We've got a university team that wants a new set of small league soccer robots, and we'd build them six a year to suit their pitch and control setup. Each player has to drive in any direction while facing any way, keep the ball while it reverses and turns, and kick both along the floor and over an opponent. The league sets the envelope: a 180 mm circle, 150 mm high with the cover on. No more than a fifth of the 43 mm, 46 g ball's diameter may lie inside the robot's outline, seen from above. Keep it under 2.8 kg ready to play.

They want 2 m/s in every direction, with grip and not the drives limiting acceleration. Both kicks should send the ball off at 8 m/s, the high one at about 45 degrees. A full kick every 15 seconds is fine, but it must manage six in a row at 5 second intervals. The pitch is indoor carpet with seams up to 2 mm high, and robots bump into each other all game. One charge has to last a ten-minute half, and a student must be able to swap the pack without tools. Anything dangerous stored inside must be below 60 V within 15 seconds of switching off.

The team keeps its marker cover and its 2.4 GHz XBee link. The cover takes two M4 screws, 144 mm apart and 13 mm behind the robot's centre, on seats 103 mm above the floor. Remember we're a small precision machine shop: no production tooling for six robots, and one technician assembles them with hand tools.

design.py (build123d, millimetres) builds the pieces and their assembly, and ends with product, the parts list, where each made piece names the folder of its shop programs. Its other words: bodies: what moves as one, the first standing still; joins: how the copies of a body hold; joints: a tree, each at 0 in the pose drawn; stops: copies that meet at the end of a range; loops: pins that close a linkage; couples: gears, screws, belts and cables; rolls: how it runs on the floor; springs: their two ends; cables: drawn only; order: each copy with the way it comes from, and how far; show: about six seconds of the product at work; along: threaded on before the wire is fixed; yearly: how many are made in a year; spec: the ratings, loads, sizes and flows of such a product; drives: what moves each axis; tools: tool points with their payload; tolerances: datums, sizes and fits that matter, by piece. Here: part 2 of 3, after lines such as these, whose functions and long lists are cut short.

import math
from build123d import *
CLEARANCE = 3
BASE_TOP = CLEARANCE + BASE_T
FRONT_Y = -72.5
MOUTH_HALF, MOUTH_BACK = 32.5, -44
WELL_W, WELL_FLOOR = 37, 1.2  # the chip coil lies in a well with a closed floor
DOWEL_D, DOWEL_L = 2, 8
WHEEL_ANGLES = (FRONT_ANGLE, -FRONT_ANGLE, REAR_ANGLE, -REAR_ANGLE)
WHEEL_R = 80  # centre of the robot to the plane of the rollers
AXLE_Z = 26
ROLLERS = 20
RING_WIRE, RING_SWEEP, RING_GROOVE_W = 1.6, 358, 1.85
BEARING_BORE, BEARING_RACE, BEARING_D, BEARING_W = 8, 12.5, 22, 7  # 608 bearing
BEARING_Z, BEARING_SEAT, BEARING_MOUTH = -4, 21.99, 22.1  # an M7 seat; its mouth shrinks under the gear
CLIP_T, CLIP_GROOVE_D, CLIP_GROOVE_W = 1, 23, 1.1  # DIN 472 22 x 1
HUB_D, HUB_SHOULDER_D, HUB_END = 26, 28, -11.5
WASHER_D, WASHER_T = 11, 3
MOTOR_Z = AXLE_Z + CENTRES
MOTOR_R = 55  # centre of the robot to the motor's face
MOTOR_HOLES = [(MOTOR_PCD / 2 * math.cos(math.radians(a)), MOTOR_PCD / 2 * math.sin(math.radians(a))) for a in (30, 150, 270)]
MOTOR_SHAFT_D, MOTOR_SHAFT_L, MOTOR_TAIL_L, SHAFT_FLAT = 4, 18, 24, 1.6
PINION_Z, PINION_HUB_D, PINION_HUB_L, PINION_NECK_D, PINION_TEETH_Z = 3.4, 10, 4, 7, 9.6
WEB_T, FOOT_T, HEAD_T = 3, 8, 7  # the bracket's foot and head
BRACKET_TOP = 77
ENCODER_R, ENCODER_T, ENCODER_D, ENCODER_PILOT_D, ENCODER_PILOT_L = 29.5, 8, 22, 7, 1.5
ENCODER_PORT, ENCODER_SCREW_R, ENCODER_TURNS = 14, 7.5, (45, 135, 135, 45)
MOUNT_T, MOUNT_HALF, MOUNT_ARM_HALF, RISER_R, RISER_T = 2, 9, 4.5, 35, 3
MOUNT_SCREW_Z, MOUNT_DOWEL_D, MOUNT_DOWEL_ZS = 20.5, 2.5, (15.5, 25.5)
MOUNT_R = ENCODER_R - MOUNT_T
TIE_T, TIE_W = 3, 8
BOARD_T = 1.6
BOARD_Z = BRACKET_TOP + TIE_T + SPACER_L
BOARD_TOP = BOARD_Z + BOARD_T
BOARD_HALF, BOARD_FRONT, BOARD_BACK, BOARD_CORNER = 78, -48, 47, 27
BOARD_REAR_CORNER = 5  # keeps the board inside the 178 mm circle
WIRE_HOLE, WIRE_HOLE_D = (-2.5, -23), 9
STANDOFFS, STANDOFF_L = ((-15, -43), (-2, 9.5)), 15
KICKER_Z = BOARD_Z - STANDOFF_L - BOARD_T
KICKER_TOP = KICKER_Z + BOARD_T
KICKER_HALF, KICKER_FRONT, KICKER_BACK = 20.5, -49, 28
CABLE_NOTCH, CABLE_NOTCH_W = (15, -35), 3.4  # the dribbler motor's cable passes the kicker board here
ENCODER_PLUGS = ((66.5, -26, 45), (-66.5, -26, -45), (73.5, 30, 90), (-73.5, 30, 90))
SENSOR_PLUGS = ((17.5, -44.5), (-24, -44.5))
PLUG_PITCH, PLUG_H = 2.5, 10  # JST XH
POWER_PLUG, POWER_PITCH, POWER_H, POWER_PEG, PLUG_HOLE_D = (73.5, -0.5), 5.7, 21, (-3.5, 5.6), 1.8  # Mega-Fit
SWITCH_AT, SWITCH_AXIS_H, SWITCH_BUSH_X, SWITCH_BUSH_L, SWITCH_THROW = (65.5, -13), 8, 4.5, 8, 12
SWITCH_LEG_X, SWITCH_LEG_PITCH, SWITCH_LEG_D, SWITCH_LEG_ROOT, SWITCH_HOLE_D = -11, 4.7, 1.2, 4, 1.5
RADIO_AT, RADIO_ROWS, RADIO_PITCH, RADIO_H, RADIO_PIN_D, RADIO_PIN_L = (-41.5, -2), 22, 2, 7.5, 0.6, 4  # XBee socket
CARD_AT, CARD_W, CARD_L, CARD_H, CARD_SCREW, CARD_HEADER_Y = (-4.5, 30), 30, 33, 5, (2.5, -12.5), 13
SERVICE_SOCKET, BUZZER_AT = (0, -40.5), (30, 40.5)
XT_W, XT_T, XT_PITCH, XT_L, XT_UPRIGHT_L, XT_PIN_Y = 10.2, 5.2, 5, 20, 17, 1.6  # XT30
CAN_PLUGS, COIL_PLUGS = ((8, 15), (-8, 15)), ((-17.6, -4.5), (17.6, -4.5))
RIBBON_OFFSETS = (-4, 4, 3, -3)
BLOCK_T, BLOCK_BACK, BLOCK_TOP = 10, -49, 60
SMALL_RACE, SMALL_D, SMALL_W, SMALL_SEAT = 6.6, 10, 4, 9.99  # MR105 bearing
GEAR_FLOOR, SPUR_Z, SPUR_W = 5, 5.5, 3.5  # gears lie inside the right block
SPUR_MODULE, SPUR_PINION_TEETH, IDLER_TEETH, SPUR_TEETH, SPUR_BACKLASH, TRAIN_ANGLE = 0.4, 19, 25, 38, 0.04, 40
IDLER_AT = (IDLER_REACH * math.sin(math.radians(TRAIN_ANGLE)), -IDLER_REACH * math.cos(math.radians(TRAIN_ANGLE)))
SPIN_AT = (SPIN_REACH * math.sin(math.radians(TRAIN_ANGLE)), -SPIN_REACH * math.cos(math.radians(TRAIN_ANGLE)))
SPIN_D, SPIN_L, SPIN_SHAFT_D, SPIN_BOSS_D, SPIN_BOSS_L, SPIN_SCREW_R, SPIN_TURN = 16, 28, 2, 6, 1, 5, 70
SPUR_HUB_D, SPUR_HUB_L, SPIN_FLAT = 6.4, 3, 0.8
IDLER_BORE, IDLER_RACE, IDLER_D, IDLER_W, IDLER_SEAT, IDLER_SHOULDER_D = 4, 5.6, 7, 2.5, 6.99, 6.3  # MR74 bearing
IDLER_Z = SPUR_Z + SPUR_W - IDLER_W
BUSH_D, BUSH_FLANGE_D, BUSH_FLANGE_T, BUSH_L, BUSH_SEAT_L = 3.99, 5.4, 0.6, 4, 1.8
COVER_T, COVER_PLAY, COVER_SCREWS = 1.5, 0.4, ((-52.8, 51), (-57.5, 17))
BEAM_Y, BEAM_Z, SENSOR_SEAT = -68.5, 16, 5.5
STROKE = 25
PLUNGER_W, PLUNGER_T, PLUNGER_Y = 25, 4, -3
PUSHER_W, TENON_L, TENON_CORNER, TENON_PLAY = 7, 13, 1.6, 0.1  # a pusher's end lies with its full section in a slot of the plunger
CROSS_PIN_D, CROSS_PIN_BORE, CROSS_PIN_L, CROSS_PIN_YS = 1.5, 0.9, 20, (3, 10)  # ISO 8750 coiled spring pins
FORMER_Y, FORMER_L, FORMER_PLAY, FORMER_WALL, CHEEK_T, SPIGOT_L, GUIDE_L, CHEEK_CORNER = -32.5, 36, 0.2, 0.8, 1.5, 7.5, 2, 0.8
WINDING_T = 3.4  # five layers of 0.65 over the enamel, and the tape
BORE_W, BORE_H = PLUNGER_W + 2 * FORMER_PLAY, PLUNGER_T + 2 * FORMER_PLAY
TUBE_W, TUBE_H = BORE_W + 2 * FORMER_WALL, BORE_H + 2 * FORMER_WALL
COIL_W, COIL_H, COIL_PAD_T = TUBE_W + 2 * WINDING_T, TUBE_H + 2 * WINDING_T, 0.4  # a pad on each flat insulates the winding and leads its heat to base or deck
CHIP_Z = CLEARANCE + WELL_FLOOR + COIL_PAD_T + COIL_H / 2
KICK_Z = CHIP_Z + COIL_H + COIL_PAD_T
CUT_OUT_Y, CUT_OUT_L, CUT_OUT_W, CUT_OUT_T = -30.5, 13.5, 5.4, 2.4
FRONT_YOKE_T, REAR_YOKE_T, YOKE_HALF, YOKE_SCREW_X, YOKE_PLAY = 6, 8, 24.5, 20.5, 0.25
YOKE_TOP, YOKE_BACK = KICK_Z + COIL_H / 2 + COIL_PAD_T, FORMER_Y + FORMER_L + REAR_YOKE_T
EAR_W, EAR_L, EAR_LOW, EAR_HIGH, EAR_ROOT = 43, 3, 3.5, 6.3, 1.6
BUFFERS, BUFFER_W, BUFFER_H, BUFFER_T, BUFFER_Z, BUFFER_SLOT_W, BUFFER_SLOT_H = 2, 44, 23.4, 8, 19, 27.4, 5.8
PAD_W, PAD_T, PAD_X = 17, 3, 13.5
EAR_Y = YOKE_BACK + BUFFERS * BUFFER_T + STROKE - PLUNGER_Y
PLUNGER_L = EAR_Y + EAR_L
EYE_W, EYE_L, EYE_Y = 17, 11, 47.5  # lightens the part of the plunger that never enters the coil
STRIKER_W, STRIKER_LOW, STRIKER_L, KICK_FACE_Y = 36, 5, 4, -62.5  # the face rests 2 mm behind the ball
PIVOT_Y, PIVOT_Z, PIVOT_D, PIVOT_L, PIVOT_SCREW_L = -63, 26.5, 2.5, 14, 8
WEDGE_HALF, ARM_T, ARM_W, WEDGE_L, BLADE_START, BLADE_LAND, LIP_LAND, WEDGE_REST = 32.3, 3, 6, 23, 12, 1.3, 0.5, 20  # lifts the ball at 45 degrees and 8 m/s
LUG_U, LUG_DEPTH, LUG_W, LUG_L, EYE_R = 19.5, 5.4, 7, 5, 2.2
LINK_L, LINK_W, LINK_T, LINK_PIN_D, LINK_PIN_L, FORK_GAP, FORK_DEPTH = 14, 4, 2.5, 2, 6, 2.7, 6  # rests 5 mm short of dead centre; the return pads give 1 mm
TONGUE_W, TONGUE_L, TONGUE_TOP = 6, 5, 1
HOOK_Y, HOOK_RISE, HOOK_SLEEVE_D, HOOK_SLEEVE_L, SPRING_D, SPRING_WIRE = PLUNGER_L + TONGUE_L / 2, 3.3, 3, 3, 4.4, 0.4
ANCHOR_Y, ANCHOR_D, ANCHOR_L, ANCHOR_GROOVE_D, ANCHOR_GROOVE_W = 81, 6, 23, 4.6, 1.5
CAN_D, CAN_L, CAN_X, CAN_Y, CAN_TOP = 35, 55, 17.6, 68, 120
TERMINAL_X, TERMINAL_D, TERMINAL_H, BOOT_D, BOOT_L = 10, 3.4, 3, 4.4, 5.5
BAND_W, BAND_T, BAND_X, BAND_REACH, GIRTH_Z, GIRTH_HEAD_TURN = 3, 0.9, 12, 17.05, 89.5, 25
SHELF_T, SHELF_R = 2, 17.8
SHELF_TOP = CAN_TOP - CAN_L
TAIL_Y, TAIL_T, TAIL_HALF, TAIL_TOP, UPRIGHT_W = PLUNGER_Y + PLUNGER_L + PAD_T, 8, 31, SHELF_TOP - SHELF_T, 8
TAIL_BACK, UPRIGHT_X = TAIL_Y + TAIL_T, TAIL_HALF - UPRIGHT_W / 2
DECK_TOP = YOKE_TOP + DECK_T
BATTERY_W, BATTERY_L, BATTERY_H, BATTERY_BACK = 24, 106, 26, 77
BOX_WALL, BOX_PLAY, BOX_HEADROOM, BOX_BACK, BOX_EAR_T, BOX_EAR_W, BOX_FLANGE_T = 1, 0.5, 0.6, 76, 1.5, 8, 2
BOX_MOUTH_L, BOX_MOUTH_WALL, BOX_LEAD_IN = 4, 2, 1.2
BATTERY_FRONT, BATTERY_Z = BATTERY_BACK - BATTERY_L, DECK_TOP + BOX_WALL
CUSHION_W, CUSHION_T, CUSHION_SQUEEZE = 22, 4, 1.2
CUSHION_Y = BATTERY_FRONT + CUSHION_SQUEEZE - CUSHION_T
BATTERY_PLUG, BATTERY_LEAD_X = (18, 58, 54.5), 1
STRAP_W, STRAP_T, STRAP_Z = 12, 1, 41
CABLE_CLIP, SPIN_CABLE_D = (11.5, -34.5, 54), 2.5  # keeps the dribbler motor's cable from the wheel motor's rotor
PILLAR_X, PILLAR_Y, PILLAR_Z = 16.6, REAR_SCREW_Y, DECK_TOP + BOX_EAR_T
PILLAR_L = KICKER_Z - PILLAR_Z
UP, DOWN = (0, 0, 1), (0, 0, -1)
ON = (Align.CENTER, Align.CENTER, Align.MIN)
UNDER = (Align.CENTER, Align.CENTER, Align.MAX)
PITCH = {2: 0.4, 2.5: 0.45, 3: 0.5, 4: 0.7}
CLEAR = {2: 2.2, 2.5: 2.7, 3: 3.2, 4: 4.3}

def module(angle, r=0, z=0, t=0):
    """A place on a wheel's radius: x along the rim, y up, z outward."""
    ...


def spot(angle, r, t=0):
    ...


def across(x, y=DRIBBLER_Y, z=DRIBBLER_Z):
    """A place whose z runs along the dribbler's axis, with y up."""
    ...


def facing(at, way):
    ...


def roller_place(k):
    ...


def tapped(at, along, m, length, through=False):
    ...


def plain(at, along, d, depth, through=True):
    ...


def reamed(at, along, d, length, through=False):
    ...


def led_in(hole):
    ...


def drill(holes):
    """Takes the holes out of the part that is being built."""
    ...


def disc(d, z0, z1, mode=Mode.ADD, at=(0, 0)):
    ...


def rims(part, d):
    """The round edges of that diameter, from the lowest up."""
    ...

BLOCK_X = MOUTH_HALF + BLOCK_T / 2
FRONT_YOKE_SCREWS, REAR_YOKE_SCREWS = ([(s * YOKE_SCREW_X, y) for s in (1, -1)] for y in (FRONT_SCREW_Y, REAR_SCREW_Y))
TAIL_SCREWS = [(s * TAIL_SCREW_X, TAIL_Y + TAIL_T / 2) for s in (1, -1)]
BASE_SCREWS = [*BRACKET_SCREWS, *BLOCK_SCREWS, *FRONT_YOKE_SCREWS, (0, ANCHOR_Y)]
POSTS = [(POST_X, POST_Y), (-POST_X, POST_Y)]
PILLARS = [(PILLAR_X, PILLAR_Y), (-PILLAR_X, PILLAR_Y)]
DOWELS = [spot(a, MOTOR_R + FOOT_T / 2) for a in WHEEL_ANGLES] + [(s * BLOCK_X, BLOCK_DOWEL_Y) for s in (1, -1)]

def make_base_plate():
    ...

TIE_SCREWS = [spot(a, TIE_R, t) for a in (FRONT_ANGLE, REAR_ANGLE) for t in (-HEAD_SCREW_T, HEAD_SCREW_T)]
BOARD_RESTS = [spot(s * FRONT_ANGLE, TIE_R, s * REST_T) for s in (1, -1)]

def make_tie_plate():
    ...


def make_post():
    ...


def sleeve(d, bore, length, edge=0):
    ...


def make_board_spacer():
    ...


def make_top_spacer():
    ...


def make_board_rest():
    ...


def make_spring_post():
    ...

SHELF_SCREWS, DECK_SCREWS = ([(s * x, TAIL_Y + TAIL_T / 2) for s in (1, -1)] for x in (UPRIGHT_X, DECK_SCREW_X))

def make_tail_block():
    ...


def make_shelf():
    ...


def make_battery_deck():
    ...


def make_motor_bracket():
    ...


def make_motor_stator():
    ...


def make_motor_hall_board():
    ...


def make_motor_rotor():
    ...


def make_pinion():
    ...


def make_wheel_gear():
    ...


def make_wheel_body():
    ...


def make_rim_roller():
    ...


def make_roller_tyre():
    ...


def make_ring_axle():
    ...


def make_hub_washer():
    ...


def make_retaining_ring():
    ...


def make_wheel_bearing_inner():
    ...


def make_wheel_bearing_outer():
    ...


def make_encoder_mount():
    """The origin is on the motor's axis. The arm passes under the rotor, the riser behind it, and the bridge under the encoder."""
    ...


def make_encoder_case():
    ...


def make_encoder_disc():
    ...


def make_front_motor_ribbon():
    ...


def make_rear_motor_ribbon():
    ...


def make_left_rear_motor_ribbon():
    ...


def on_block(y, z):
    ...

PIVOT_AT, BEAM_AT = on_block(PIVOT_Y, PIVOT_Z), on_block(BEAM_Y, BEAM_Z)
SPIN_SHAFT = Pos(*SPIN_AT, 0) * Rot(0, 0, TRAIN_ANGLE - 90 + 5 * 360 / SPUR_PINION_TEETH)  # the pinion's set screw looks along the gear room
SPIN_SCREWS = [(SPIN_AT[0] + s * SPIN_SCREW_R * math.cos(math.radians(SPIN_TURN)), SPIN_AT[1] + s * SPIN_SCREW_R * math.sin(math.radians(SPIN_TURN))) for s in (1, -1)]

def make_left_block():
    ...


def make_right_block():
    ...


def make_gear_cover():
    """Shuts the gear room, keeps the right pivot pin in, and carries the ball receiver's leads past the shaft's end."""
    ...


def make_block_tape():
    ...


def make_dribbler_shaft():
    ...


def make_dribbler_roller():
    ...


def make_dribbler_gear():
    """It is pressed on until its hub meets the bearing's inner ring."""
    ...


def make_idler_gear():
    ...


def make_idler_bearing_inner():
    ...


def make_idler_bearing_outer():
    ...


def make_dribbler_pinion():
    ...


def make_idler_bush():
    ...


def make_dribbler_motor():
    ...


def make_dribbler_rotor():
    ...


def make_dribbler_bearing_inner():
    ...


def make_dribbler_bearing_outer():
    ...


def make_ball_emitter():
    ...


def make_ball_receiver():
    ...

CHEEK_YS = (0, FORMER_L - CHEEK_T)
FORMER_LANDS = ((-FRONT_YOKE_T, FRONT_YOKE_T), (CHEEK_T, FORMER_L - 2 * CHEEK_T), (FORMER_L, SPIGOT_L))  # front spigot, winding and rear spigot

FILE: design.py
def former_outline():
    with BuildSketch() as s:
        with Locations((0, -FRONT_YOKE_T)):
            Rectangle(TUBE_W, FRONT_YOKE_T + FORMER_L + SPIGOT_L, align=(Align.CENTER, Align.MIN))
        with Locations(*[(0, y) for y in CHEEK_YS]):
            Rectangle(COIL_W, CHEEK_T, align=(Align.CENTER, Align.MIN))
        fillet([v for v in s.vertices() if abs(v.X) < COIL_W / 2 - 1 and 1 < v.Y < FORMER_L - 1], CHEEK_CORNER)
        with Locations((0, FORMER_L / 2)):
            with GridLocations(TUBE_W + 2 * CHEEK_CORNER, FORMER_L + 0.4, 2, 2):
                Circle(CHEEK_CORNER, mode=Mode.SUBTRACT)  # reliefs, so that the cheeks lie flat on the coil plates
    return s.sketch


def former_bore():
    with BuildSketch() as s:
        with Locations((0, GUIDE_L - FRONT_YOKE_T)):
            RectangleRounded(BORE_W, 2 * FORMER_L, 1.1, align=(Align.CENTER, Align.MIN))
        Rectangle(PUSHER_W + 2 * FORMER_PLAY, FORMER_L)  # guides the pusher
    return s.sketch


def make_coil_former():
    """Half a former; two are glued face to face and then wound."""
    with BuildPart() as p:
        extrude(former_outline(), COIL_H / 2)
        for y, length in FORMER_LANDS:
            with Locations((0, y, TUBE_H / 2)):
                Box(COIL_W, length, COIL_H, align=(Align.CENTER, Align.MIN, Align.MIN), mode=Mode.SUBTRACT)
        extrude(former_bore(), BORE_H / 2, mode=Mode.SUBTRACT)
    return p.part


def make_coil():
    with BuildPart() as p:
        with BuildSketch(Plane.XZ.offset(-CHEEK_T)):
            RectangleRounded(COIL_W, COIL_H, WINDING_T)
        extrude(amount=2 * CHEEK_T - FORMER_L)
        extrude(former_outline(), TUBE_H / 2, both=True, mode=Mode.SUBTRACT)
    return p.part


def make_coil_pad():
    with BuildPart() as p:
        Box(COIL_W + 1, FORMER_L - 1, COIL_PAD_T, align=ON)
    return p.part


def make_coil_cut_out():
    with BuildPart() as p:
        Box(CUT_OUT_T, CUT_OUT_L, CUT_OUT_W, align=(Align.MAX, Align.MIN, Align.CENTER))
        fillet(p.edges().filter_by(Axis.Y), 0.6)
    return p.part


YOKE_H = YOKE_TOP - BASE_TOP


def yoke_outline():
    with BuildSketch() as s:
        Rectangle(2 * YOKE_HALF, YOKE_H, align=(Align.CENTER, Align.MIN))
        fillet(s.vertices().group_by(Axis.Y)[-1], 1)
        for z, low in ((CHIP_Z, 2), (KICK_Z, YOKE_PLAY)):
            with Locations((0, z - BASE_TOP + TUBE_H / 2 + YOKE_PLAY)):
                Rectangle(TUBE_W + 2 * YOKE_PLAY, TUBE_H + YOKE_PLAY + low, align=(Align.CENTER, Align.MAX), mode=Mode.SUBTRACT)
    return s.sketch


FRONT_YOKE_HOLES = [tapped((x, 0, FORMER_Y - y), (0, 1, 0), 3, 7) for x, y in FRONT_YOKE_SCREWS]
REAR_YOKE_HOLES = [*[tapped((x, 0, YOKE_BACK - y), (0, 1, 0), 4, 9.5) for x, y in REAR_YOKE_SCREWS], *[tapped((x, YOKE_H, YOKE_BACK - y), (0, -1, 0), 3, 6) for x, y in PILLARS]]


def yoke(thickness, holes):
    with BuildPart() as p:
        extrude(yoke_outline(), thickness)
        drill(holes)
    return p.part


def make_front_coil_plate():
    return yoke(FRONT_YOKE_T, FRONT_YOKE_HOLES)


def make_rear_coil_plate():
    return yoke(REAR_YOKE_T, REAR_YOKE_HOLES)


HOOK_HOLE = tapped((0, HOOK_Y, TONGUE_TOP), DOWN, 2, TONGUE_TOP + PLUNGER_T / 2, True)
PRONG_HOLES = [plain((s * PLUNGER_W / 2, y, 0), (-s, 0, 0), CROSS_PIN_D, (PLUNGER_W - PUSHER_W) / 2) for s in (1, -1) for y in CROSS_PIN_YS]


def plunger_outline():
    with BuildSketch() as s:
        Rectangle(PLUNGER_W, PLUNGER_L, align=(Align.CENTER, Align.MIN))
        with Locations((0, EAR_Y)):
            Rectangle(EAR_W, EAR_L, align=(Align.CENTER, Align.MIN))
            Rectangle(TONGUE_W, EAR_L + TONGUE_L, align=(Align.CENTER, Align.MIN))
        fillet([v for v in s.vertices() if abs(v.X) < EAR_W / 2 - 1], EAR_ROOT)
        with Locations((0, EYE_Y)):
            SlotOverall(EYE_W, EYE_L, mode=Mode.SUBTRACT)
        RectangleRounded(PUSHER_W + TENON_PLAY, 2 * TENON_L, TENON_CORNER, mode=Mode.SUBTRACT)
    return s.sketch


def make_plunger():
    with BuildPart() as p:
        extrude(plunger_outline(), PLUNGER_T / 2, both=True)
        with Locations((0, EAR_Y, -EAR_LOW)):
            Box(EAR_W, EAR_L, EAR_LOW + EAR_HIGH, align=(Align.CENTER, Align.MIN, Align.MIN))
        with Locations((0, PLUNGER_L, TONGUE_TOP)):
            Box(EAR_W, TONGUE_L, PLUNGER_T, align=(Align.CENTER, Align.MIN, Align.MIN), mode=Mode.SUBTRACT)
        drill([HOOK_HOLE, *PRONG_HOLES])
    return p.part


WEDGE_INNER = WEDGE_HALF - ARM_T
WEDGE_PLACE = Pos(0, PIVOT_Y, PIVOT_Z) * Rot(90 + WEDGE_REST, 0, 0)
LUG_AT = (WEDGE_PLACE * Pos(0, -LUG_U, -LUG_DEPTH)).position
FORK_AT = Vector(0, LUG_AT.Y + math.sqrt(LINK_L ** 2 - (LUG_AT.Z - CHIP_Z) ** 2), CHIP_Z)


def lug_angle(travel):
    """How far the wedge's lug stands behind plumb after that much of the chip stroke."""
    dy, dz, crank = FORK_AT.Y - travel - PIVOT_Y, PIVOT_Z - CHIP_Z, math.hypot(LUG_U, LUG_DEPTH)
    reach = math.hypot(dy, dz)
    return math.degrees(math.atan2(dy, dz) - math.acos((crank ** 2 + reach ** 2 - LINK_L ** 2) / (2 * crank * reach)))


WEDGE_SWING = lug_angle(0) - lug_angle(STROKE)
KICK_TIP, CHIP_TIP = KICK_FACE_Y - PLUNGER_Y, FORK_AT.Y - EYE_R - PLUNGER_Y
TENON_HOLES = [plain((-PUSHER_W / 2, y, 0), (1, 0, 0), CROSS_PIN_D, PUSHER_W) for y in CROSS_PIN_YS]
FORK_HOLE = led_in(reamed((-PUSHER_W / 2, FORK_AT.Y - PLUNGER_Y, 0), (1, 0, 0), LINK_PIN_D - 0.02, PUSHER_W, True))


def kick_outline():
    with BuildSketch() as s:
        with Locations((0, KICK_TIP)):
            Rectangle(PUSHER_W, TENON_L - KICK_TIP, align=(Align.CENTER, Align.MIN))
            RectangleRounded(STRIKER_W, STRIKER_L, 1, align=(Align.CENTER, Align.MIN))
        fillet([v for v in s.vertices() if abs(v.X) < PUSHER_W and v.Y < 0], 1.6)
        fillet(s.vertices().group_by(Axis.Y)[-1], TENON_CORNER)
    return s.sketch


def chip_outline():
    with BuildSketch() as s:
        with Locations((0, CHIP_TIP)):
            Rectangle(PUSHER_W, TENON_L - CHIP_TIP, align=(Align.CENTER, Align.MIN))
            SlotOverall(2 * FORK_DEPTH, FORK_GAP, rotation=90, mode=Mode.SUBTRACT)
        fillet(s.vertices().group_by(Axis.Y)[-1], TENON_CORNER)
    return s.sketch


def make_kick_pusher():
    with BuildPart() as p:
        extrude(kick_outline(), PLUNGER_T / 2, both=True)
        with BuildSketch():
            with Locations((0, KICK_TIP)):
                RectangleRounded(STRIKER_W, STRIKER_L, 1, align=(Align.CENTER, Align.MIN))
        extrude(amount=-STRIKER_LOW)
        drill(TENON_HOLES)
    return p.part


def make_chip_pusher():
    with BuildPart() as p:
        extrude(chip_outline(), PLUNGER_T / 2, both=True)
        drill([*TENON_HOLES, FORK_HOLE])
    return p.part


def make_cross_pin():
    return sleeve(CROSS_PIN_D, CROSS_PIN_BORE, CROSS_PIN_L, 0.15)


LINK_HOLES = [reamed((x, 0, LINK_T), DOWN, LINK_PIN_D + 0.03, LINK_T, True) for x in (0, LINK_L)]


def link_outline():
    with BuildSketch() as s:
        SlotCenterPoint((LINK_L / 2, 0), (LINK_L, 0), LINK_W)
    return s.sketch


def make_chip_link():
    with BuildPart() as p:
        extrude(link_outline(), LINK_T)
        drill(LINK_HOLES)
    return p.part


WEDGE_HOLES = [*[led_in(reamed((s * WEDGE_HALF, 0, 0), (-s, 0, 0), PIVOT_D + 0.03, ARM_T, True)) for s in (1, -1)],
               led_in(reamed((-LUG_W / 2, -LUG_U, -LUG_DEPTH), (1, 0, 0), LINK_PIN_D - 0.02, LUG_W, True))]


def lug_outline():
    with BuildSketch() as s:
        with Locations((0, -LUG_U)):
            Rectangle(LUG_W, LUG_L)
            Rectangle(FORK_GAP, LUG_L, mode=Mode.SUBTRACT)
    return s.sketch


def make_chip_wedge():
    """The pivot is the x axis; the arms reach toward -y, the face that lifts the ball looks up, and the lugs of the link stand on the back."""
    h = ARM_W / 2
    with BuildPart() as p:
        with BuildSketch(Plane.YZ):
            Circle(h)
            Rectangle(WEDGE_L, ARM_W, align=(Align.MAX, Align.CENTER))
        extrude(amount=WEDGE_HALF, both=True)
        with BuildSketch(Plane.YZ):
            Polygon((ARM_W, -h), (ARM_W, h), (LIP_LAND - WEDGE_L, h), (-BLADE_START, BLADE_LAND - h), (-BLADE_START, -h), align=None)
        extrude(amount=WEDGE_INNER, both=True, mode=Mode.SUBTRACT)
        extrude(Pos(0, 0, -h) * lug_outline(), LUG_DEPTH + EYE_R - h, DOWN)
        drill(WEDGE_HOLES)
    return p.part


def buffer_outline():
    """Both plungers run through it, so that it can't leave."""
    with BuildSketch() as s:
        RectangleRounded(BUFFER_W, BUFFER_H, 0.5)
        with Locations((0, KICK_Z - BUFFER_Z)):
            RectangleRounded(BUFFER_SLOT_W, BUFFER_SLOT_H, 0.3, mode=Mode.SUBTRACT)
        with Locations((0, CHIP_Z + BUFFER_SLOT_H / 2 - BUFFER_Z)):
            RectangleRounded(BUFFER_SLOT_W, 2 * BUFFER_SLOT_H, 0.3, align=(Align.CENTER, Align.MAX), mode=Mode.SUBTRACT)
    return s.sketch


def pad_outline():
    with BuildSketch() as s:
        RectangleRounded(PAD_W, BUFFER_H, 0.5)
    return s.sketch


def make_buffer():
    with BuildPart() as p:
        extrude(buffer_outline(), BUFFER_T)
    return p.part


def make_return_pad():
    with BuildPart() as p:
        extrude(pad_outline(), PAD_T)
    return p.part


def make_hook_sleeve():
    return sleeve(HOOK_SLEEVE_D, CLEAR[2], HOOK_SLEEVE_L)


PLUNGER_HOOKS = [(Vector(0, PLUNGER_Y + HOOK_Y, z + HOOK_RISE), Vector(0, ANCHOR_Y, z + HOOK_RISE)) for z in (KICK_Z, CHIP_Z)]


def make_plunger_spring():
    """A tension spring along z, its eyes round the hook's sleeve at z = 0 and round the spring post."""
    with BuildPart() as p:
        ends = []
        for z, pin, way in ((0, HOOK_SLEEVE_D, 1), (ANCHOR_Y - PLUNGER_Y - HOOK_Y, ANCHOR_GROOVE_D, -1)):
            eye = max(SPRING_D, pin + 2 * SPRING_WIRE + 0.2)
            centre = z + way * (eye / 2 - SPRING_WIRE - pin / 2)
            with Locations(Pos(0, 0, centre) * Rot(90, 0, 0)):
                Torus((eye - SPRING_WIRE) / 2, SPRING_WIRE / 2)
            ends.append(centre + way * (eye / 2 - 0.9))
        with BuildSketch(Plane.XY.offset(ends[0])):
            Circle(SPRING_D / 2)
            Circle(SPRING_D / 2 - 2 * SPRING_WIRE, mode=Mode.SUBTRACT)
        extrude(amount=ends[1] - ends[0])
    return p.part


# Boards and supply

MAIN_OUTLINE = [(BOARD_CORNER - BOARD_HALF, BOARD_FRONT), (BOARD_HALF - BOARD_CORNER, BOARD_FRONT), (BOARD_HALF, BOARD_FRONT + BOARD_CORNER),
                (BOARD_HALF, BOARD_BACK - BOARD_REAR_CORNER), (BOARD_HALF - BOARD_REAR_CORNER, BOARD_BACK), (BOARD_REAR_CORNER - BOARD_HALF, BOARD_BACK),
                (-BOARD_HALF, BOARD_BACK - BOARD_REAR_CORNER), (-BOARD_HALF, BOARD_FRONT + BOARD_CORNER)]
CARD_POST = (CARD_AT[0] + CARD_SCREW[0], CARD_AT[1] + CARD_SCREW[1])
MAIN_HOLES = [*[(p, CLEAR[4]) for p in POSTS], *[(p, CLEAR[3]) for p in STANDOFFS], (CARD_POST, CLEAR[2]), (WIRE_HOLE, WIRE_HOLE_D)]
NOTCH_SIDE = [(KICKER_HALF, CABLE_NOTCH_W / 2), (CABLE_NOTCH[0] - CABLE_NOTCH_W / 2, CABLE_NOTCH_W / 2)]
KICKER_OUTLINE = [(-KICKER_HALF, KICKER_FRONT), (KICKER_HALF, KICKER_FRONT), *[(x, CABLE_NOTCH[1] - y) for x, y in NOTCH_SIDE], *[(x, CABLE_NOTCH[1] + y) for x, y in reversed(NOTCH_SIDE)],
                  (KICKER_HALF, KICKER_BACK), (-KICKER_HALF, KICKER_BACK)]
KICKER_HOLES = [(p, CLEAR[3]) for p in (*STANDOFFS, *PILLARS)]


def board(outline, holes):
    with BuildPart() as p:
        with BuildSketch():
            Polygon(*outline, align=None)
            for at, d in holes:
                with Locations(at):
                    Circle(d / 2, mode=Mode.SUBTRACT)
        extrude(amount=BOARD_T)
    return p.part


def make_main_board():
    legs = [((SWITCH_AT[0] + SWITCH_LEG_X, SWITCH_AT[1] + k * SWITCH_LEG_PITCH), SWITCH_HOLE_D) for k in (-1, 0, 1)]
    pins = [((POWER_PLUG[0] + x, POWER_PLUG[1] + y), PLUG_HOLE_D) for x, y in ((0, POWER_PITCH / 2), (0, -POWER_PITCH / 2), POWER_PEG)]
    return board(MAIN_OUTLINE, MAIN_HOLES + legs + pins)


def make_kicker_board():
    poles = (XT_PITCH / 2, -XT_PITCH / 2)
    pins = [*[(x + pole, y + XT_PIN_Y) for x, y in CAN_PLUGS for pole in poles], *[(x, y + pole) for x, y in COIL_PLUGS for pole in poles]]
    return board(KICKER_OUTLINE, KICKER_HOLES + [(at, PLUG_HOLE_D) for at in pins])


def plug(ways):
    """A JST XH header with its plug in it."""
    length = PLUG_PITCH * (ways - 1) + 4.9
    with BuildPart() as p:
        Box(length, 5.8, 7, align=ON)
        Box(length - 1.6, 4.2, PLUG_H, align=ON)
        with Locations((0, 0, PLUG_H)):
            Box(length - 0.2, 4.8, 1, align=UNDER)
            with GridLocations(PLUG_PITCH, 0, ways, 1):
                Box(1.8, 2.6, 2, align=UNDER, mode=Mode.SUBTRACT)
    return p.part


def make_encoder_plug():
    return plug(4)


def make_sensor_plug():
    return plug(2)


def make_service_socket():
    with BuildPart() as p:
        Box(PLUG_PITCH * 5 + 4.9, 5.8, 7, align=ON)
        with Locations((0, 0, 2)):
            Box(PLUG_PITCH * 5 + 3.3, 4.2, 5, align=ON, mode=Mode.SUBTRACT)
    return p.part


def make_socket_tape():
    with BuildPart() as p:
        with BuildSketch():
            Polygon((-9, -3), (9, -3), (9, 3), (3, 8), (-9, 8), align=None)
        extrude(amount=0.3)
    return p.part


def make_buzzer_seal():
    with BuildPart() as p:
        with BuildSketch():
            RectangleRounded(10, 10, 1, rotation=40)
        extrude(amount=0.2)
    return p.part


def make_buzzer():
    with BuildPart() as p:
        disc(12, 0, 9.5)
        disc(2, 8, 9.5, Mode.SUBTRACT)
    return p.part


def make_power_plug():
    with BuildPart() as p:
        Box(8.4, 12.6, 14.8, align=ON)
        Box(7, 11.8, POWER_H, align=ON)
        with Locations((0, 6.7, 10)):
            Box(4, 1.6, 9, align=ON)
        with Locations((0, 0, POWER_H)):
            with GridLocations(0, POWER_PITCH, 1, 2):
                Box(4.6, 4.6, 3, align=UNDER, mode=Mode.SUBTRACT)
    return p.part


def xt30(length):
    """A mated pair along z; the two cut corners key it."""
    with BuildPart() as p:
        Box(XT_W, XT_T, length, align=ON)
        chamfer(p.edges().filter_by(Axis.Z).group_by(Axis.X)[-1], 1.2)
    return p.part


def make_battery_plug():
    return xt30(XT_L)


def make_capacitor_plug():
    return xt30(XT_L)


def make_coil_plug():
    return xt30(XT_UPRIGHT_L)


def make_switch_body():
    with BuildPart() as p:
        Box(2 * SWITCH_BUSH_X, 12, SWITCH_AXIS_H + 5, align=ON)
        chamfer(p.edges().filter_by(Axis.X), 0.5)
        with Locations((-SWITCH_BUSH_X, 0, SWITCH_AXIS_H)):
            with GridLocations(0, SWITCH_LEG_PITCH, 1, 3):
                Box(3, 2, 3)
        drill([plain((-SWITCH_BUSH_X - 1.5, k * SWITCH_LEG_PITCH, SWITCH_AXIS_H), (1, 0, 0), SWITCH_LEG_D, SWITCH_LEG_ROOT) for k in (-1, 0, 1)])
    return p.part


def make_switch_frame():
    with BuildPart() as p:
        with Locations((-2.5, 0, SWITCH_AXIS_H + 5)):
            Box(SWITCH_BUSH_X + 2.9, 9, 0.4, align=(Align.MIN, Align.CENTER, Align.MIN))
        with Locations((SWITCH_BUSH_X, 0, 0)):
            Box(0.4, 9, SWITCH_AXIS_H + 5.2, align=(Align.MIN, Align.CENTER, Align.MIN))
        with Locations(facing((SWITCH_BUSH_X, 0, SWITCH_AXIS_H), (1, 0, 0))):
            Cylinder(2.7, SWITCH_BUSH_L, align=ON)
            with Locations(*[(0, 0, 1 + 0.8 * k) for k in range(9)]):
                Cylinder(3, 0.4, align=ON)
            with Locations((0, 0, 2)):
                Cylinder(2.2, SWITCH_BUSH_L, align=ON, mode=Mode.SUBTRACT)
    return p.part


def make_switch_leg():
    with BuildPart() as p:
        with BuildLine(Plane.XZ) as path:
            FilletPolyline((SWITCH_LEG_ROOT - SWITCH_BUSH_X - 1.5, SWITCH_AXIS_H), (SWITCH_LEG_X, SWITCH_AXIS_H), (SWITCH_LEG_X, -BOARD_T - 1), radius=2.5)
        with BuildSketch(Plane(origin=path.line @ 0, z_dir=path.line % 0)):
            Circle(SWITCH_LEG_D / 2)
        sweep(path=path.line)
    return p.part


def make_switch_lever():
    with BuildPart() as p:
        Sphere(2.15)
        Cone(1, 1.3, 8.5, align=ON)
        with Locations((0, 0, 8.5)):
            Sphere(1.3)
    return p.part


def make_radio_socket():
    with BuildPart() as p:
        Box(10 * RADIO_PITCH + 0.4, 2.4, RADIO_H, align=ON)
        with Locations((0, 0, RADIO_H)):
            with GridLocations(RADIO_PITCH, 0, 10, 1):
                Cylinder(RADIO_PIN_D / 2, RADIO_PIN_L + 0.5, align=UNDER, mode=Mode.SUBTRACT)
    return p.part


AERIAL_AT = (-9.5, 3.5)


def make_radio():
    with BuildPart() as p:
        with BuildSketch():
            Polygon((11, -12.2), (11, 12.2), (-10.5, 12.2), (-16.6, 5), (-16.6, -5), (-10.5, -12.2), align=None)
        extrude(amount=1)
        Box(19, 17, 2.5, align=UNDER)
        with Locations((0, 0, 1)):
            with GridLocations(RADIO_PITCH, RADIO_ROWS, 10, 2):
                Cone(0.6, 0.3, 0.6, align=ON)
        with GridLocations(RADIO_PITCH, RADIO_ROWS, 10, 2):
            Cylinder(RADIO_PIN_D / 2, RADIO_PIN_L, align=UNDER)
    return p.part


def make_radio_aerial():
    with BuildPart() as p:
        with BuildSketch(Plane.XZ):
            Polygon((0, 0), (0.8, 0.3), (0.8, 15), (1.3, 16), (1.3, 22), (0.6, 23), (0, 23), align=None)
        revolve(axis=Axis.Z)
    return p.part


def make_card_module():
    with BuildPart() as p:
        Box(CARD_W, CARD_L, 1.2, align=ON)
        with Locations((0, CARD_HEADER_Y, 0)):
            Box(15.2, 2.5, CARD_H, align=UNDER)
        disc(4, -CARD_H, 0, at=CARD_SCREW)
        disc(CLEAR[2], -CARD_H, 1.2, Mode.SUBTRACT, CARD_SCREW)
    return p.part


def make_card_holder():
    with BuildPart() as p:
        with Locations((0, 0.5, 0)):
            Box(CARD_W, 19, 3, align=ON)
        fillet(p.edges().group_by(Axis.Z)[-1], 0.5)
        with Locations((-3, 12.5, 0), (12, 12.5, 0)):
            Box(4, 6, 3, align=ON)
    return p.part


def make_battery():
    with BuildPart() as p:
        Box(BATTERY_W, BATTERY_L, BATTERY_H, align=(Align.CENTER, Align.MIN, Align.MIN))
        fillet(p.edges().filter_by(Axis.Y), 2)
    return p.part


def box_section(wall):
    """The pack's room, grown by that wall."""
    with BuildSketch(Plane.XZ) as s:
        with Locations((0, BATTERY_Z - wall)):
            RectangleRounded(BATTERY_W + 2 * (BOX_PLAY + wall), BATTERY_H + BOX_HEADROOM + 2 * wall, 1 + wall / 2, align=(Align.CENTER, Align.MIN))
    return s.sketch


def make_battery_box():
    """A sleeve with a flared mouth at the rear, so that the pouch meets no metal. The flange bears on the tail block and holds the battery's plug."""
    back, front, (plug_x, plug_y, plug_z) = (0, 1, 0), CUSHION_Y - 1.2, BATTERY_PLUG
    with BuildPart() as p:
        extrude(Pos(0, front) * box_section(BOX_WALL), BOX_BACK - front, back)
        extrude(Pos(0, BOX_BACK - BOX_MOUTH_L) * box_section(BOX_MOUTH_WALL), BOX_MOUTH_L, back)
        with Locations((0, TAIL_BACK, DECK_TOP)):
            Box(2 * TAIL_HALF, BOX_FLANGE_T, BATTERY_H + BOX_HEADROOM + 2 * BOX_WALL, align=(Align.CENTER, Align.MIN, Align.MIN))
        with BuildSketch(Plane.XY.offset(DECK_TOP)):
            SlotCenterPoint((0, PILLAR_Y), PILLARS[0], BOX_EAR_W)
        extrude(amount=BOX_EAR_T)
        with Locations((plug_x + XT_T / 2 + 1.1, plug_y + 2, plug_z)):
            Box(XT_T + 3.5, TAIL_BACK - plug_y - 2, XT_W + 2.2, align=(Align.MAX, Align.MIN, Align.CENTER))
        with Locations(BATTERY_PLUG):
            Box(XT_T + 0.2, XT_L, XT_W + 0.2, align=(Align.CENTER, Align.MIN, Align.CENTER), mode=Mode.SUBTRACT)
        with Locations(CABLE_CLIP):
            Box(SPIN_CABLE_D + 2.2, SPIN_CABLE_D + 2.2, 5)
            Cylinder(SPIN_CABLE_D / 2 + 0.1, 5, mode=Mode.SUBTRACT)
            Box(SPIN_CABLE_D - 0.6, SPIN_CABLE_D, 5, align=(Align.CENTER, Align.MAX, Align.CENTER), mode=Mode.SUBTRACT)
        extrude(Pos(0, CUSHION_Y) * box_section(0), BOX_BACK - CUSHION_Y, back, mode=Mode.SUBTRACT)
        chamfer(p.faces().sort_by(Axis.Y)[-1].inner_wires()[0].edges(), BOX_LEAD_IN)
        drill([*[plain((*at, DECK_TOP), UP, 3.4, BOX_EAR_T) for at in PILLARS], *[plain((x, TAIL_BACK, STRAP_Z), back, 3.4, BOX_FLANGE_T) for x, _ in SHELF_SCREWS]])
    return p.part


def cushion_outline():
    with BuildSketch() as s:
        RectangleRounded(CUSHION_W, CUSHION_W, 1)
    return s.sketch


def make_battery_cushion():
    with BuildPart() as p:
        extrude(cushion_outline(), CUSHION_T)
    return p.part


def make_battery_strap():
    """Its two halves close on each other behind the pack, and draw it against the cushion."""
    flange, pack = TAIL_BACK + BOX_FLANGE_T + STRAP_T / 2, BATTERY_BACK + STRAP_T / 2
    side = [(TAIL_HALF, flange), (UPRIGHT_X - 4, flange), (BATTERY_W / 2 + 2.5, pack)]
    with BuildPart() as p:
        with BuildLine() as path:
            FilletPolyline(*side, *[(-x, y) for x, y in reversed(side)], radius=2)
        with BuildSketch(Plane(origin=path.line @ 0, x_dir=UP, z_dir=path.line % 0)):
            Rectangle(STRAP_W, STRAP_T)
        sweep(path=path.line)
        drill([plain((x, flange - STRAP_T, 0), (0, 1, 0), CLEAR[3], 2 * STRAP_T) for x, _ in SHELF_SCREWS])
    return p.part


def make_capacitor():
    with BuildPart() as p:
        disc(CAN_D, 0, CAN_L)
        fillet(rims(p, CAN_D), 2)
        disc(CAN_D - 7, CAN_L - 0.8, CAN_L, Mode.SUBTRACT)
        with Locations((0, 0, CAN_L - 6)):
            Torus(CAN_D / 2 + 1, 1.7, mode=Mode.SUBTRACT)
        for s in (1, -1):
            disc(TERMINAL_D, CAN_L - 1, CAN_L + TERMINAL_H, at=(s * TERMINAL_X, 0))
    return p.part

def make_terminal_boot():
    return sleeve(BOOT_D, TERMINAL_D, BOOT_L, 0.2)


def make_upright_tie():
    height = CAN_L + SHELF_T
    with BuildPart() as p:
        with BuildSketch(Plane.YZ):
            RectangleRounded(2 * (BAND_REACH + BAND_T), height + 2 * BAND_T, BAND_T)
            Rectangle(2 * BAND_REACH, height, mode=Mode.SUBTRACT)
        extrude(amount=BAND_W / 2, both=True)
        with Locations((0, BAND_REACH - 2, height / 2 + BAND_T / 2)):
            Box(5, 5, 4.5, align=ON)
    return p.part


def make_girth_tie():
    """Two ties, each in the other's head."""
    length, width = 2 * CAN_X + CAN_D, 2 * (BAND_REACH + BAND_T)
    with BuildPart() as p:
        with BuildSketch():
            SlotOverall(length + 2 * BAND_T, width + 2 * BAND_T)
            SlotOverall(length, width, mode=Mode.SUBTRACT)
        extrude(amount=BAND_W)
        with Locations((-length / 2 - BAND_T / 2, 0, BAND_W / 2)):
            Box(5, 5, 4.5, align=(Align.MAX, Align.CENTER, Align.CENTER))
        with Locations(Pos((length - width) / 2, 0, BAND_W / 2) * Rot(0, 0, GIRTH_HEAD_TURN) * Pos(width / 2)):
            Box(4, 4, 4.5, align=(Align.MIN, Align.CENTER, Align.CENTER))
    return p.part


# Standard parts

KEY = {2: 1.3, 2.5: 1.5, 3: 2, 4: 2.5}


def socket(across_flats, top, depth):
    with BuildSketch(Plane.XY.offset(top)) as s:
        RegularPolygon(across_flats / 2, 6, major_radius=False)
    return Solid.extrude(s.sketch.face(), (0, 0, -depth))


def make_countersunk_screw(m, length):
    with BuildPart() as p:
        Cone(m / 2, 1.12 * m, 0.62 * m, align=UNDER)
        disc(m, -length, 0)
        chamfer(rims(p, m)[0], 0.1 * m)
        add(socket(KEY[m], 0, 0.44 * m), mode=Mode.SUBTRACT)
    return p.part


def make_button_screw(length):
    with BuildPart() as p:
        with BuildSketch(Plane.XZ):
            with BuildLine():
                Polyline((1.2, 1.65), (0, 1.65), (0, -length), (1.2, -length), (1.5, 0.3 - length), (1.5, 0), (2.85, 0), (2.85, 0.25))
                RadiusArc((2.85, 0.25), (1.2, 1.65), -3)
            make_face()
        revolve(axis=Axis.Z)
        add(socket(KEY[3], 1.65, 1.1), mode=Mode.SUBTRACT)
    return p.part


def make_cap_screw(length):
    with BuildPart() as p:
        disc(3.8, 0, 2)
        disc(2, -length, 0)
        chamfer([rims(p, 3.8)[-1], rims(p, 2)[0]], 0.2)
        add(socket(1.5, 2, 1.1), mode=Mode.SUBTRACT)
    return p.part


def make_set_screw(m, length):
    with BuildPart() as p:
        disc(m, -length, 0)
        chamfer(rims(p, m)[0], 0.12 * m)
        add(socket({2: 0.9, 2.5: 1.3}[m], 0, 1.2), mode=Mode.SUBTRACT)
    return p.part


def make_nut(m, across_flats, height):
    with BuildPart() as p:
        add(socket(across_flats, height, height))
        disc(m, 0, height, Mode.SUBTRACT)
    return p.part


def make_dowel(d, length):
    with BuildPart() as p:
        disc(d, 0, length)
        chamfer(rims(p, d), 0.25)
    return p.part


def make_standoff(length, stud):
    """Hexagonal, M3, the stud above z = 0 and the tapped end below."""
    with BuildPart() as p:
        add(socket(5, 0, length))
        disc(3, 0, stud)
        disc(3, -length, 7 - length, Mode.SUBTRACT)
    return p.part


if __name__ == "__main__":
    wheels = [module(a, WHEEL_R, AXLE_Z) for a in WHEEL_ANGLES]
    motors = [module(a, MOTOR_R, MOTOR_Z) for a in WHEEL_ANGLES]
    pinions = [m * Pos(0, 0, PINION_Z) * Rot(0, 0, 90) for m in motors]
    encoders = [module(a, ENCODER_R, MOTOR_Z) * Rot(0, 0, turn) for a, turn in zip(WHEEL_ANGLES, ENCODER_TURNS)]
    rollers = [w * roller_place(k) for w in wheels for k in range(ROLLERS)]
    from_below = [Pos(*p, CLEARANCE) * Rot(180, 0, 0) for p in BASE_SCREWS]
    right, left = across(MOUTH_HALF), across(-MOUTH_HALF)
    train = Rot(0, 0, TRAIN_ANGLE - 90)
    spin_shaft, idler, cover = right * SPIN_SHAFT, right * Pos(*IDLER_AT, 0), right * Pos(0, 0, BLOCK_T)
    plungers = [Pos(0, PLUNGER_Y, z) for z in (KICK_Z, CHIP_Z)]
    coils = [Pos(0, FORMER_Y, z) for z in (KICK_Z, CHIP_Z)]
    switch = Pos(*SWITCH_AT, BOARD_TOP)
    lever = switch * Pos(SWITCH_BUSH_X + SWITCH_BUSH_L - 2, 0, SWITCH_AXIS_H) * Rot(0, 0, -SWITCH_THROW) * Rot(0, 90, 0)
    radio, card = Pos(*RADIO_AT, BOARD_TOP + RADIO_H), Pos(*CARD_AT, BOARD_TOP + CARD_H)
    cans = [Pos(s * CAN_X, CAN_Y, SHELF_TOP) for s in (1, -1)]
    copies = lambda piece, places: [place * piece for place in places]

    assembly = Compound(children=[
        Pos(0, 0, CLEARANCE) * make_base_plate(),  # Base plate-1
        *copies(make_dowel(DOWEL_D, DOWEL_L), [Pos(*p, CLEARANCE) for p in DOWELS]),  # Dowel
        *copies(make_countersunk_screw(3, 10), from_below),  # Base screw
        *copies(make_motor_bracket(), [module(a, MOTOR_R, AXLE_Z) for a in WHEEL_ANGLES]),  # Motor bracket
        *copies(make_motor_stator(), motors),  # Motor stator
        *copies(make_motor_hall_board(), motors),  # Motor hall board
        *copies(make_motor_rotor(), motors),  # Motor rotor
        *copies(make_countersunk_screw(3, 6), [m * Pos(x, y, WEB_T) for m in motors for x, y in MOTOR_HOLES]),  # Motor screw
        *copies(make_pinion(), pinions),  # Pinion
        *copies(make_set_screw(2.5, 3), [p * facing((0, SHAFT_FLAT + 3, PINION_HUB_L / 2), (0, 1, 0)) for p in pinions]),  # Pinion set screw
        *copies(make_wheel_body(), wheels),  # Wheel body
        *copies(make_wheel_gear(), [w * Pos(0, 0, HUB_END) for w in wheels]),  # Wheel gear
        *copies(make_wheel_bearing_inner(), [w * Pos(0, 0, BEARING_Z) for w in wheels]),  # Wheel bearing inner
        *copies(make_wheel_bearing_outer(), [w * Pos(0, 0, BEARING_Z) for w in wheels]),  # Wheel bearing outer
        *copies(make_retaining_ring(), [w * Pos(0, 0, BEARING_Z - CLIP_T) for w in wheels]),  # Retaining ring
        *copies(make_ring_axle(), [w * Rot(0, 0, 180 / ROLLERS + (360 - RING_SWEEP) / 2) for w in wheels]),  # Ring axle
        *copies(make_rim_roller(), rollers),  # Rim roller
        *copies(make_roller_tyre(), rollers),  # Roller tyre
        *copies(make_hub_washer(), [w * Pos(0, 0, BEARING_Z + BEARING_W) for w in wheels]),  # Hub washer
        *copies(make_countersunk_screw(4, 12), [w * Pos(0, 0, BEARING_Z + BEARING_W + WASHER_T) for w in wheels]),  # Hub screw
        *copies(make_encoder_mount(), [module(a, MOUNT_R, MOTOR_Z) for a in WHEEL_ANGLES]),  # Encoder mount
        *copies(make_encoder_case(), encoders),  # Encoder case
        *copies(make_encoder_disc(), encoders),  # Encoder disc
        *copies(make_cap_screw(6), [e * facing((0, s * ENCODER_SCREW_R, -MOUNT_T), DOWN) for e in encoders for s in (1, -1)]),  # Encoder screw
        *copies(make_dowel(MOUNT_DOWEL_D, DOWEL_L), [module(a, MOTOR_R - DOWEL_L / 2, z) for a in WHEEL_ANGLES for z in MOUNT_DOWEL_ZS]),  # Mount dowel
        *copies(make_countersunk_screw(3, 25), [module(a, RISER_R, MOUNT_SCREW_Z) * Rot(180, 0, 0) for a in WHEEL_ANGLES]),  # Mount screw
        *copies(make_front_motor_ribbon(), [module(a, t=t) for a, t in zip(WHEEL_ANGLES[:2], RIBBON_OFFSETS[:2])]),  # Front motor ribbon
        make_rear_motor_ribbon(),  # Rear motor ribbon-1
        make_left_rear_motor_ribbon(),  # Left rear motor ribbon-1
        right * make_right_block(),  # Right block-1
        left * make_left_block(),  # Left block-1
        across(0) * make_dribbler_shaft(),  # Dribbler shaft-1
        across(0) * make_dribbler_roller(),  # Dribbler roller-1
        *copies(make_dribbler_bearing_inner(), [right, left * Pos(0, 0, -SMALL_W)]),  # Dribbler bearing inner
        *copies(make_dribbler_bearing_outer(), [right, left * Pos(0, 0, -SMALL_W)]),  # Dribbler bearing outer
        right * Pos(0, 0, SPUR_Z) * train * make_dribbler_gear(),  # Dribbler gear-1
        spin_shaft * Pos(0, 0, SPUR_Z) * make_dribbler_pinion(),  # Dribbler pinion-1
        spin_shaft * facing((0, SPIN_FLAT + 2, SPUR_Z + SPUR_W + SPUR_HUB_L / 2), (0, 1, 0)) * make_set_screw(2, 2),  # Dribbler set screw-1
        idler * Pos(0, 0, SPUR_Z) * train * make_idler_gear(),  # Idler gear-1
        idler * Pos(0, 0, IDLER_Z) * make_idler_bearing_inner(),  # Idler bearing inner-1
        idler * Pos(0, 0, IDLER_Z) * make_idler_bearing_outer(),  # Idler bearing outer-1
        idler * Pos(0, 0, IDLER_Z + IDLER_W - BUSH_L) * make_idler_bush(),  # Idler bush-1
        idler * Pos(0, 0, IDLER_Z + IDLER_W + BUSH_FLANGE_T) * make_cap_screw(8),  # Idler screw-1
        cover * make_gear_cover(),  # Gear cover-1
        *copies(make_countersunk_screw(2, 6), [cover * Pos(*on_block(*at), COVER_T) for at in COVER_SCREWS]),  # Cover screw
        Pos(BLOCK_X, FRONT_Y, BASE_TOP) * make_block_tape(),  # Block tape-1
        right * Pos(*SPIN_AT, 0) * Rot(0, 0, SPIN_TURN) * make_dribbler_motor(),  # Dribbler motor-1
        spin_shaft * make_dribbler_rotor(),  # Dribbler rotor-1
        *copies(make_countersunk_screw(2, 8), [right * Pos(*at, GEAR_FLOOR) for at in SPIN_SCREWS]),  # Dribbler motor screw
        left * facing((*BEAM_AT, -SENSOR_SEAT), DOWN) * make_ball_emitter(),  # Ball emitter-1
        right * Pos(*BEAM_AT, SENSOR_SEAT) * make_ball_receiver(),  # Ball receiver-1
        WEDGE_PLACE * make_chip_wedge(),  # Chip wedge-1
        *copies(make_dowel(PIVOT_D, PIVOT_L), [facing((s * (MOUTH_HALF + BLOCK_T), PIVOT_Y, PIVOT_Z), (-s, 0, 0)) for s in (1, -1)]),  # Pivot pin
        facing((-BLOCK_X, PIVOT_Y - PIVOT_D / 2 - PIVOT_SCREW_L, PIVOT_Z), (0, -1, 0)) * make_set_screw(2, PIVOT_SCREW_L),  # Pivot set screw-1
        *copies(make_coil_former(), [c * Rot(0, turn, 0) for c in coils for turn in (0, 180)]),  # Coil former
        *copies(make_coil(), coils),  # Coil
        *copies(make_coil_pad(), [Pos(0, FORMER_Y + FORMER_L / 2, z) for z in (CLEARANCE + WELL_FLOOR, CHIP_Z + COIL_H / 2, KICK_Z + COIL_H / 2)]),  # Coil pad
        *copies(make_coil_cut_out(), [Pos(-COIL_W / 2, CUT_OUT_Y, z) for z in (KICK_Z, CHIP_Z)]),  # Coil cut-out
        Pos(0, FORMER_Y, BASE_TOP) * Rot(90, 0, 0) * make_front_coil_plate(),  # Front coil plate-1
        Pos(0, YOKE_BACK, BASE_TOP) * Rot(90, 0, 0) * make_rear_coil_plate(),  # Rear coil plate-1
        *copies(make_countersunk_screw(4, 12), [facing((*p, CLEARANCE), DOWN) for p in REAR_YOKE_SCREWS]),  # Coil plate screw
        *copies(make_buffer(), [Pos(0, YOKE_BACK + (k + 1) * BUFFER_T, BUFFER_Z) * Rot(90, 0, 0) for k in range(BUFFERS)]),  # Buffer
        *copies(make_plunger(), plungers),  # Plunger
        plungers[0] * make_kick_pusher(),  # Kick pusher-1
        plungers[1] * make_chip_pusher(),  # Chip pusher-1
        *copies(make_cross_pin(), [p * facing((-CROSS_PIN_L / 2, y, 0), (1, 0, 0)) for p in plungers for y in CROSS_PIN_YS]),  # Cross pin
        Plane(origin=LUG_AT, x_dir=FORK_AT - LUG_AT, z_dir=(1, 0, 0)).location * Pos(0, 0, -LINK_T / 2) * make_chip_link(),  # Chip link-1
        *copies(make_dowel(LINK_PIN_D, LINK_PIN_L), [facing(at, (1, 0, 0)) * Pos(0, 0, -LINK_PIN_L / 2) for at in (LUG_AT, FORK_AT)]),  # Link pin
        *copies(make_hook_sleeve(), [p * Pos(0, HOOK_Y, TONGUE_TOP) for p in plungers]),  # Hook sleeve
        *copies(make_cap_screw(6), [p * Pos(0, HOOK_Y, TONGUE_TOP + HOOK_SLEEVE_L) for p in plungers]),  # Hook screw
        *copies(make_plunger_spring(), [Plane(origin=near, x_dir=(1, 0, 0), z_dir=far - near).location for near, far in PLUNGER_HOOKS]),  # Plunger spring
        Pos(0, ANCHOR_Y, BASE_TOP) * make_spring_post(),  # Spring post-1
        Pos(0, TAIL_BACK, BASE_TOP) * Rot(90, 0, 0) * make_tail_block(),  # Tail block-1
        *copies(make_countersunk_screw(4, 12), [facing((*p, CLEARANCE), DOWN) for p in TAIL_SCREWS]),  # Tail screw
        *copies(make_return_pad(), [Pos(s * PAD_X, TAIL_Y, BUFFER_Z) * Rot(90, 0, 0) for s in (1, -1)]),  # Return pad
        Pos(0, 0, YOKE_TOP) * make_battery_deck(),  # Battery deck-1
        *copies(make_button_screw(8), [Pos(*p, DECK_TOP) for p in DECK_SCREWS]),  # Deck screw
        make_battery_box(),  # Battery box-1
        *copies(make_standoff(PILLAR_L, 8), [facing((*p, PILLAR_Z), DOWN) * Rot(0, 0, 30) for p in PILLARS]),  # Board pillar
        Pos(0, CUSHION_Y, BATTERY_Z + BATTERY_H / 2) * Rot(-90, 0, 0) * make_battery_cushion(),  # Battery cushion-1
        Pos(0, BATTERY_FRONT, BATTERY_Z) * make_battery(),  # Battery-1
        Plane(origin=BATTERY_PLUG, x_dir=(0, 0, 1), z_dir=(0, 1, 0)).location * make_battery_plug(),  # Battery plug-1
        Pos(0, 0, STRAP_Z) * make_battery_strap(),  # Battery strap-1
        *copies(make_button_screw(10), [facing((x, TAIL_BACK + BOX_FLANGE_T + STRAP_T, STRAP_Z), (0, 1, 0)) for x, _ in SHELF_SCREWS]),  # Box screw
        Pos(0, 0, TAIL_TOP) * make_shelf(),  # Shelf-1
        *copies(make_countersunk_screw(2.5, 8), [Pos(*p, SHELF_TOP) for p in SHELF_SCREWS]),  # Shelf screw
        *copies(make_capacitor(), cans),  # Capacitor
        *copies(make_terminal_boot(), [c * Pos(-TERMINAL_X, 0, CAN_L - 0.8) for c in cans]),  # Red boot
        *copies(make_terminal_boot(), [c * Pos(TERMINAL_X, 0, CAN_L - 0.8) for c in cans]),  # Black boot
        *copies(make_upright_tie(), [Pos(s * BAND_X, CAN_Y, (TAIL_TOP + CAN_TOP) / 2) for s in (1, -1)]),  # Upright tie
        Pos(0, CAN_Y, GIRTH_Z) * make_girth_tie(),  # Girth tie-1
        *copies(make_post(), [Pos(*p, BASE_TOP) for p in POSTS]),  # Post
        *copies(make_countersunk_screw(4, 12), [facing((*p, CLEARANCE), DOWN) for p in POSTS]),  # Post screw
        *copies(make_tie_plate(), [Pos(0, 0, BRACKET_TOP), Pos(0, 0, BRACKET_TOP + TIE_T) * Rot(0, 180, 0)]),  # Tie plate
        *copies(make_button_screw(8), [Pos(s * x, y, BRACKET_TOP + TIE_T) for s in (1, -1) for x, y in TIE_SCREWS]),  # Tie screw
        *copies(make_board_spacer(), [Pos(*p, BRACKET_TOP + TIE_T) for p in POSTS]),  # Board spacer
        *copies(make_top_spacer(), [Pos(*p, BOARD_TOP) for p in POSTS]),  # Top spacer
        *copies(make_board_rest(), [Pos(*p, BOARD_Z) for p in BOARD_RESTS]),  # Board rest
        Pos(0, 0, KICKER_Z) * make_kicker_board(),  # Kicker board-1
        *copies(make_capacitor_plug(), [Pos(*p, KICKER_TOP + XT_T / 2) * Rot(-90, 0, 0) for p in CAN_PLUGS]),  # Capacitor plug
        *copies(make_coil_plug(), [Pos(*p, KICKER_Z) * Rot(180, 0, 90) for p in COIL_PLUGS]),  # Coil plug
        *copies(make_standoff(STANDOFF_L, 6), [Pos(*p, BOARD_Z) for p in STANDOFFS]),  # Board standoff
        *copies(make_button_screw(6), [*[facing((*p, KICKER_Z), DOWN) for p in STANDOFFS], *[Pos(*p, KICKER_TOP) for p in PILLARS]]),  # Board screw
        *copies(make_nut(3, 5.5, 2.4), [Pos(*p, BOARD_TOP) for p in STANDOFFS]),  # Board nut
        Pos(0, 0, BOARD_Z) * make_main_board(),  # Main board-1
        *copies(make_encoder_plug(), [Pos(x, y, BOARD_TOP) * Rot(0, 0, turn) for x, y, turn in ENCODER_PLUGS]),  # Encoder plug
        *copies(make_sensor_plug(), [Pos(*p, BOARD_Z) * Rot(180, 0, 0) for p in SENSOR_PLUGS]),  # Sensor plug
        Pos(*POWER_PLUG, BOARD_TOP) * make_power_plug(),  # Power plug-1
        Pos(*SERVICE_SOCKET, BOARD_TOP) * make_service_socket(),  # Service socket-1
        Pos(*SERVICE_SOCKET, BOARD_TOP + 7) * make_socket_tape(),  # Socket tape-1
        Pos(*BUZZER_AT, BOARD_TOP) * make_buzzer(),  # Buzzer-1
        Pos(*BUZZER_AT, BOARD_TOP + 9.5) * make_buzzer_seal(),  # Buzzer seal-1
        switch * make_switch_body(),  # Switch body-1
        switch * make_switch_frame(),  # Switch frame-1
        *copies(make_switch_leg(), [switch * Pos(0, k * SWITCH_LEG_PITCH, 0) for k in (-1, 0, 1)]),  # Switch leg
        lever * make_switch_lever(),  # Switch lever-1
        *copies(make_radio_socket(), [radio * Pos(0, s * RADIO_ROWS / 2, -RADIO_H) for s in (1, -1)]),  # Radio socket
        radio * make_radio(),  # Radio-1
        radio * Pos(*AERIAL_AT, 1) * Rot(-15, -15, 0) * make_radio_aerial(),  # Radio aerial-1
        card * make_card_module(),  # Card module-1
        card * Pos(0, 0, 1.2) * make_card_holder(),  # Card holder-1
        card * Pos(*CARD_SCREW, 1.2) * make_cap_screw(10),  # Card screw-1
        Pos(*CARD_POST, BOARD_Z - 1.6) * make_nut(2, 4, 1.6),  # Card nut-1
    ])


# The product

def made(folder, material, finish, **more):
    return {"folder": folder, "material": material, "finish": finish, **more}


def bought(name, finish, grams, **more):
    return {"bought": name, "finish": finish, "grams": grams, **more}


def thread(male, m, start, end):
    return {"male": male, "d": m, "pitch": PITCH[m], "from": list(start), "to": list(end)}


def named(piece, *numbers):
    return [f"{piece}-{n}" for n in numbers]


def share(piece, k, count):
    """The k-th set of count copies."""
    return named(piece, *range(k * count + 1, (k + 1) * count + 1))


def put(names, way=None, travel=30, **more):
    return {"put": [names] if isinstance(names, str) else names, **({"from": list(way), "travel": travel} if way else {}), **more}


def outward(angle, sign=1):
    return [sign * v for v in (*spot(angle, 1), 0)]


def world(place, at=(0, 0, 0)):
    return tuple((place * Pos(*at)).position)


def heading(place, way=UP):
    return tuple(Vector(world(place, way)) - place.position)


ALU, HARD_ALU, BRASS, IRON = "aluminium 6061-T6", "aluminium 7075-T6", "brass C360", "mild steel S235"
MOTOR = "flat brushless motor 45 mm 12 V 30 W with Hall sensors and rear shaft"
ENCODER = "optical encoder 360 lines 5 V, 4 mm bore, 7 mm pilot"
SPIN_MOTOR = "brushless motor 16 x 28 mm 12 V 15 W with Hall sensors, 5.6 mN m/A"
SWITCH = "toggle switch 28 V 10 A, right-angle board mount"
RADIO = "XBee radio module 2.4 GHz 3.3 V with whip aerial"
CARD = "memory card module 3.3 V"
BUZZER = "buzzer 12 mm 5 V with its seal"
CORNERS = ("front right", "front left", "rear right", "rear left")
PLUS_X, MINUS_X, FORWARD, BACK = (1, 0, 0), (-1, 0, 0), (0, -1, 0), (0, 1, 0)

pieces = {
    "Base plate": made("base_plate", ALU, "aluminium"),
    "Motor bracket": made("motor_bracket", ALU, "aluminium"),
    "Pinion": made("pinion", "steel C45", "steel"),
    "Wheel body": made("wheel_body", ALU, "aluminium"),
    "Wheel gear": made("wheel_gear", BRASS, "brass"),
    "Rim roller": made("rim_roller", BRASS, "brass"),
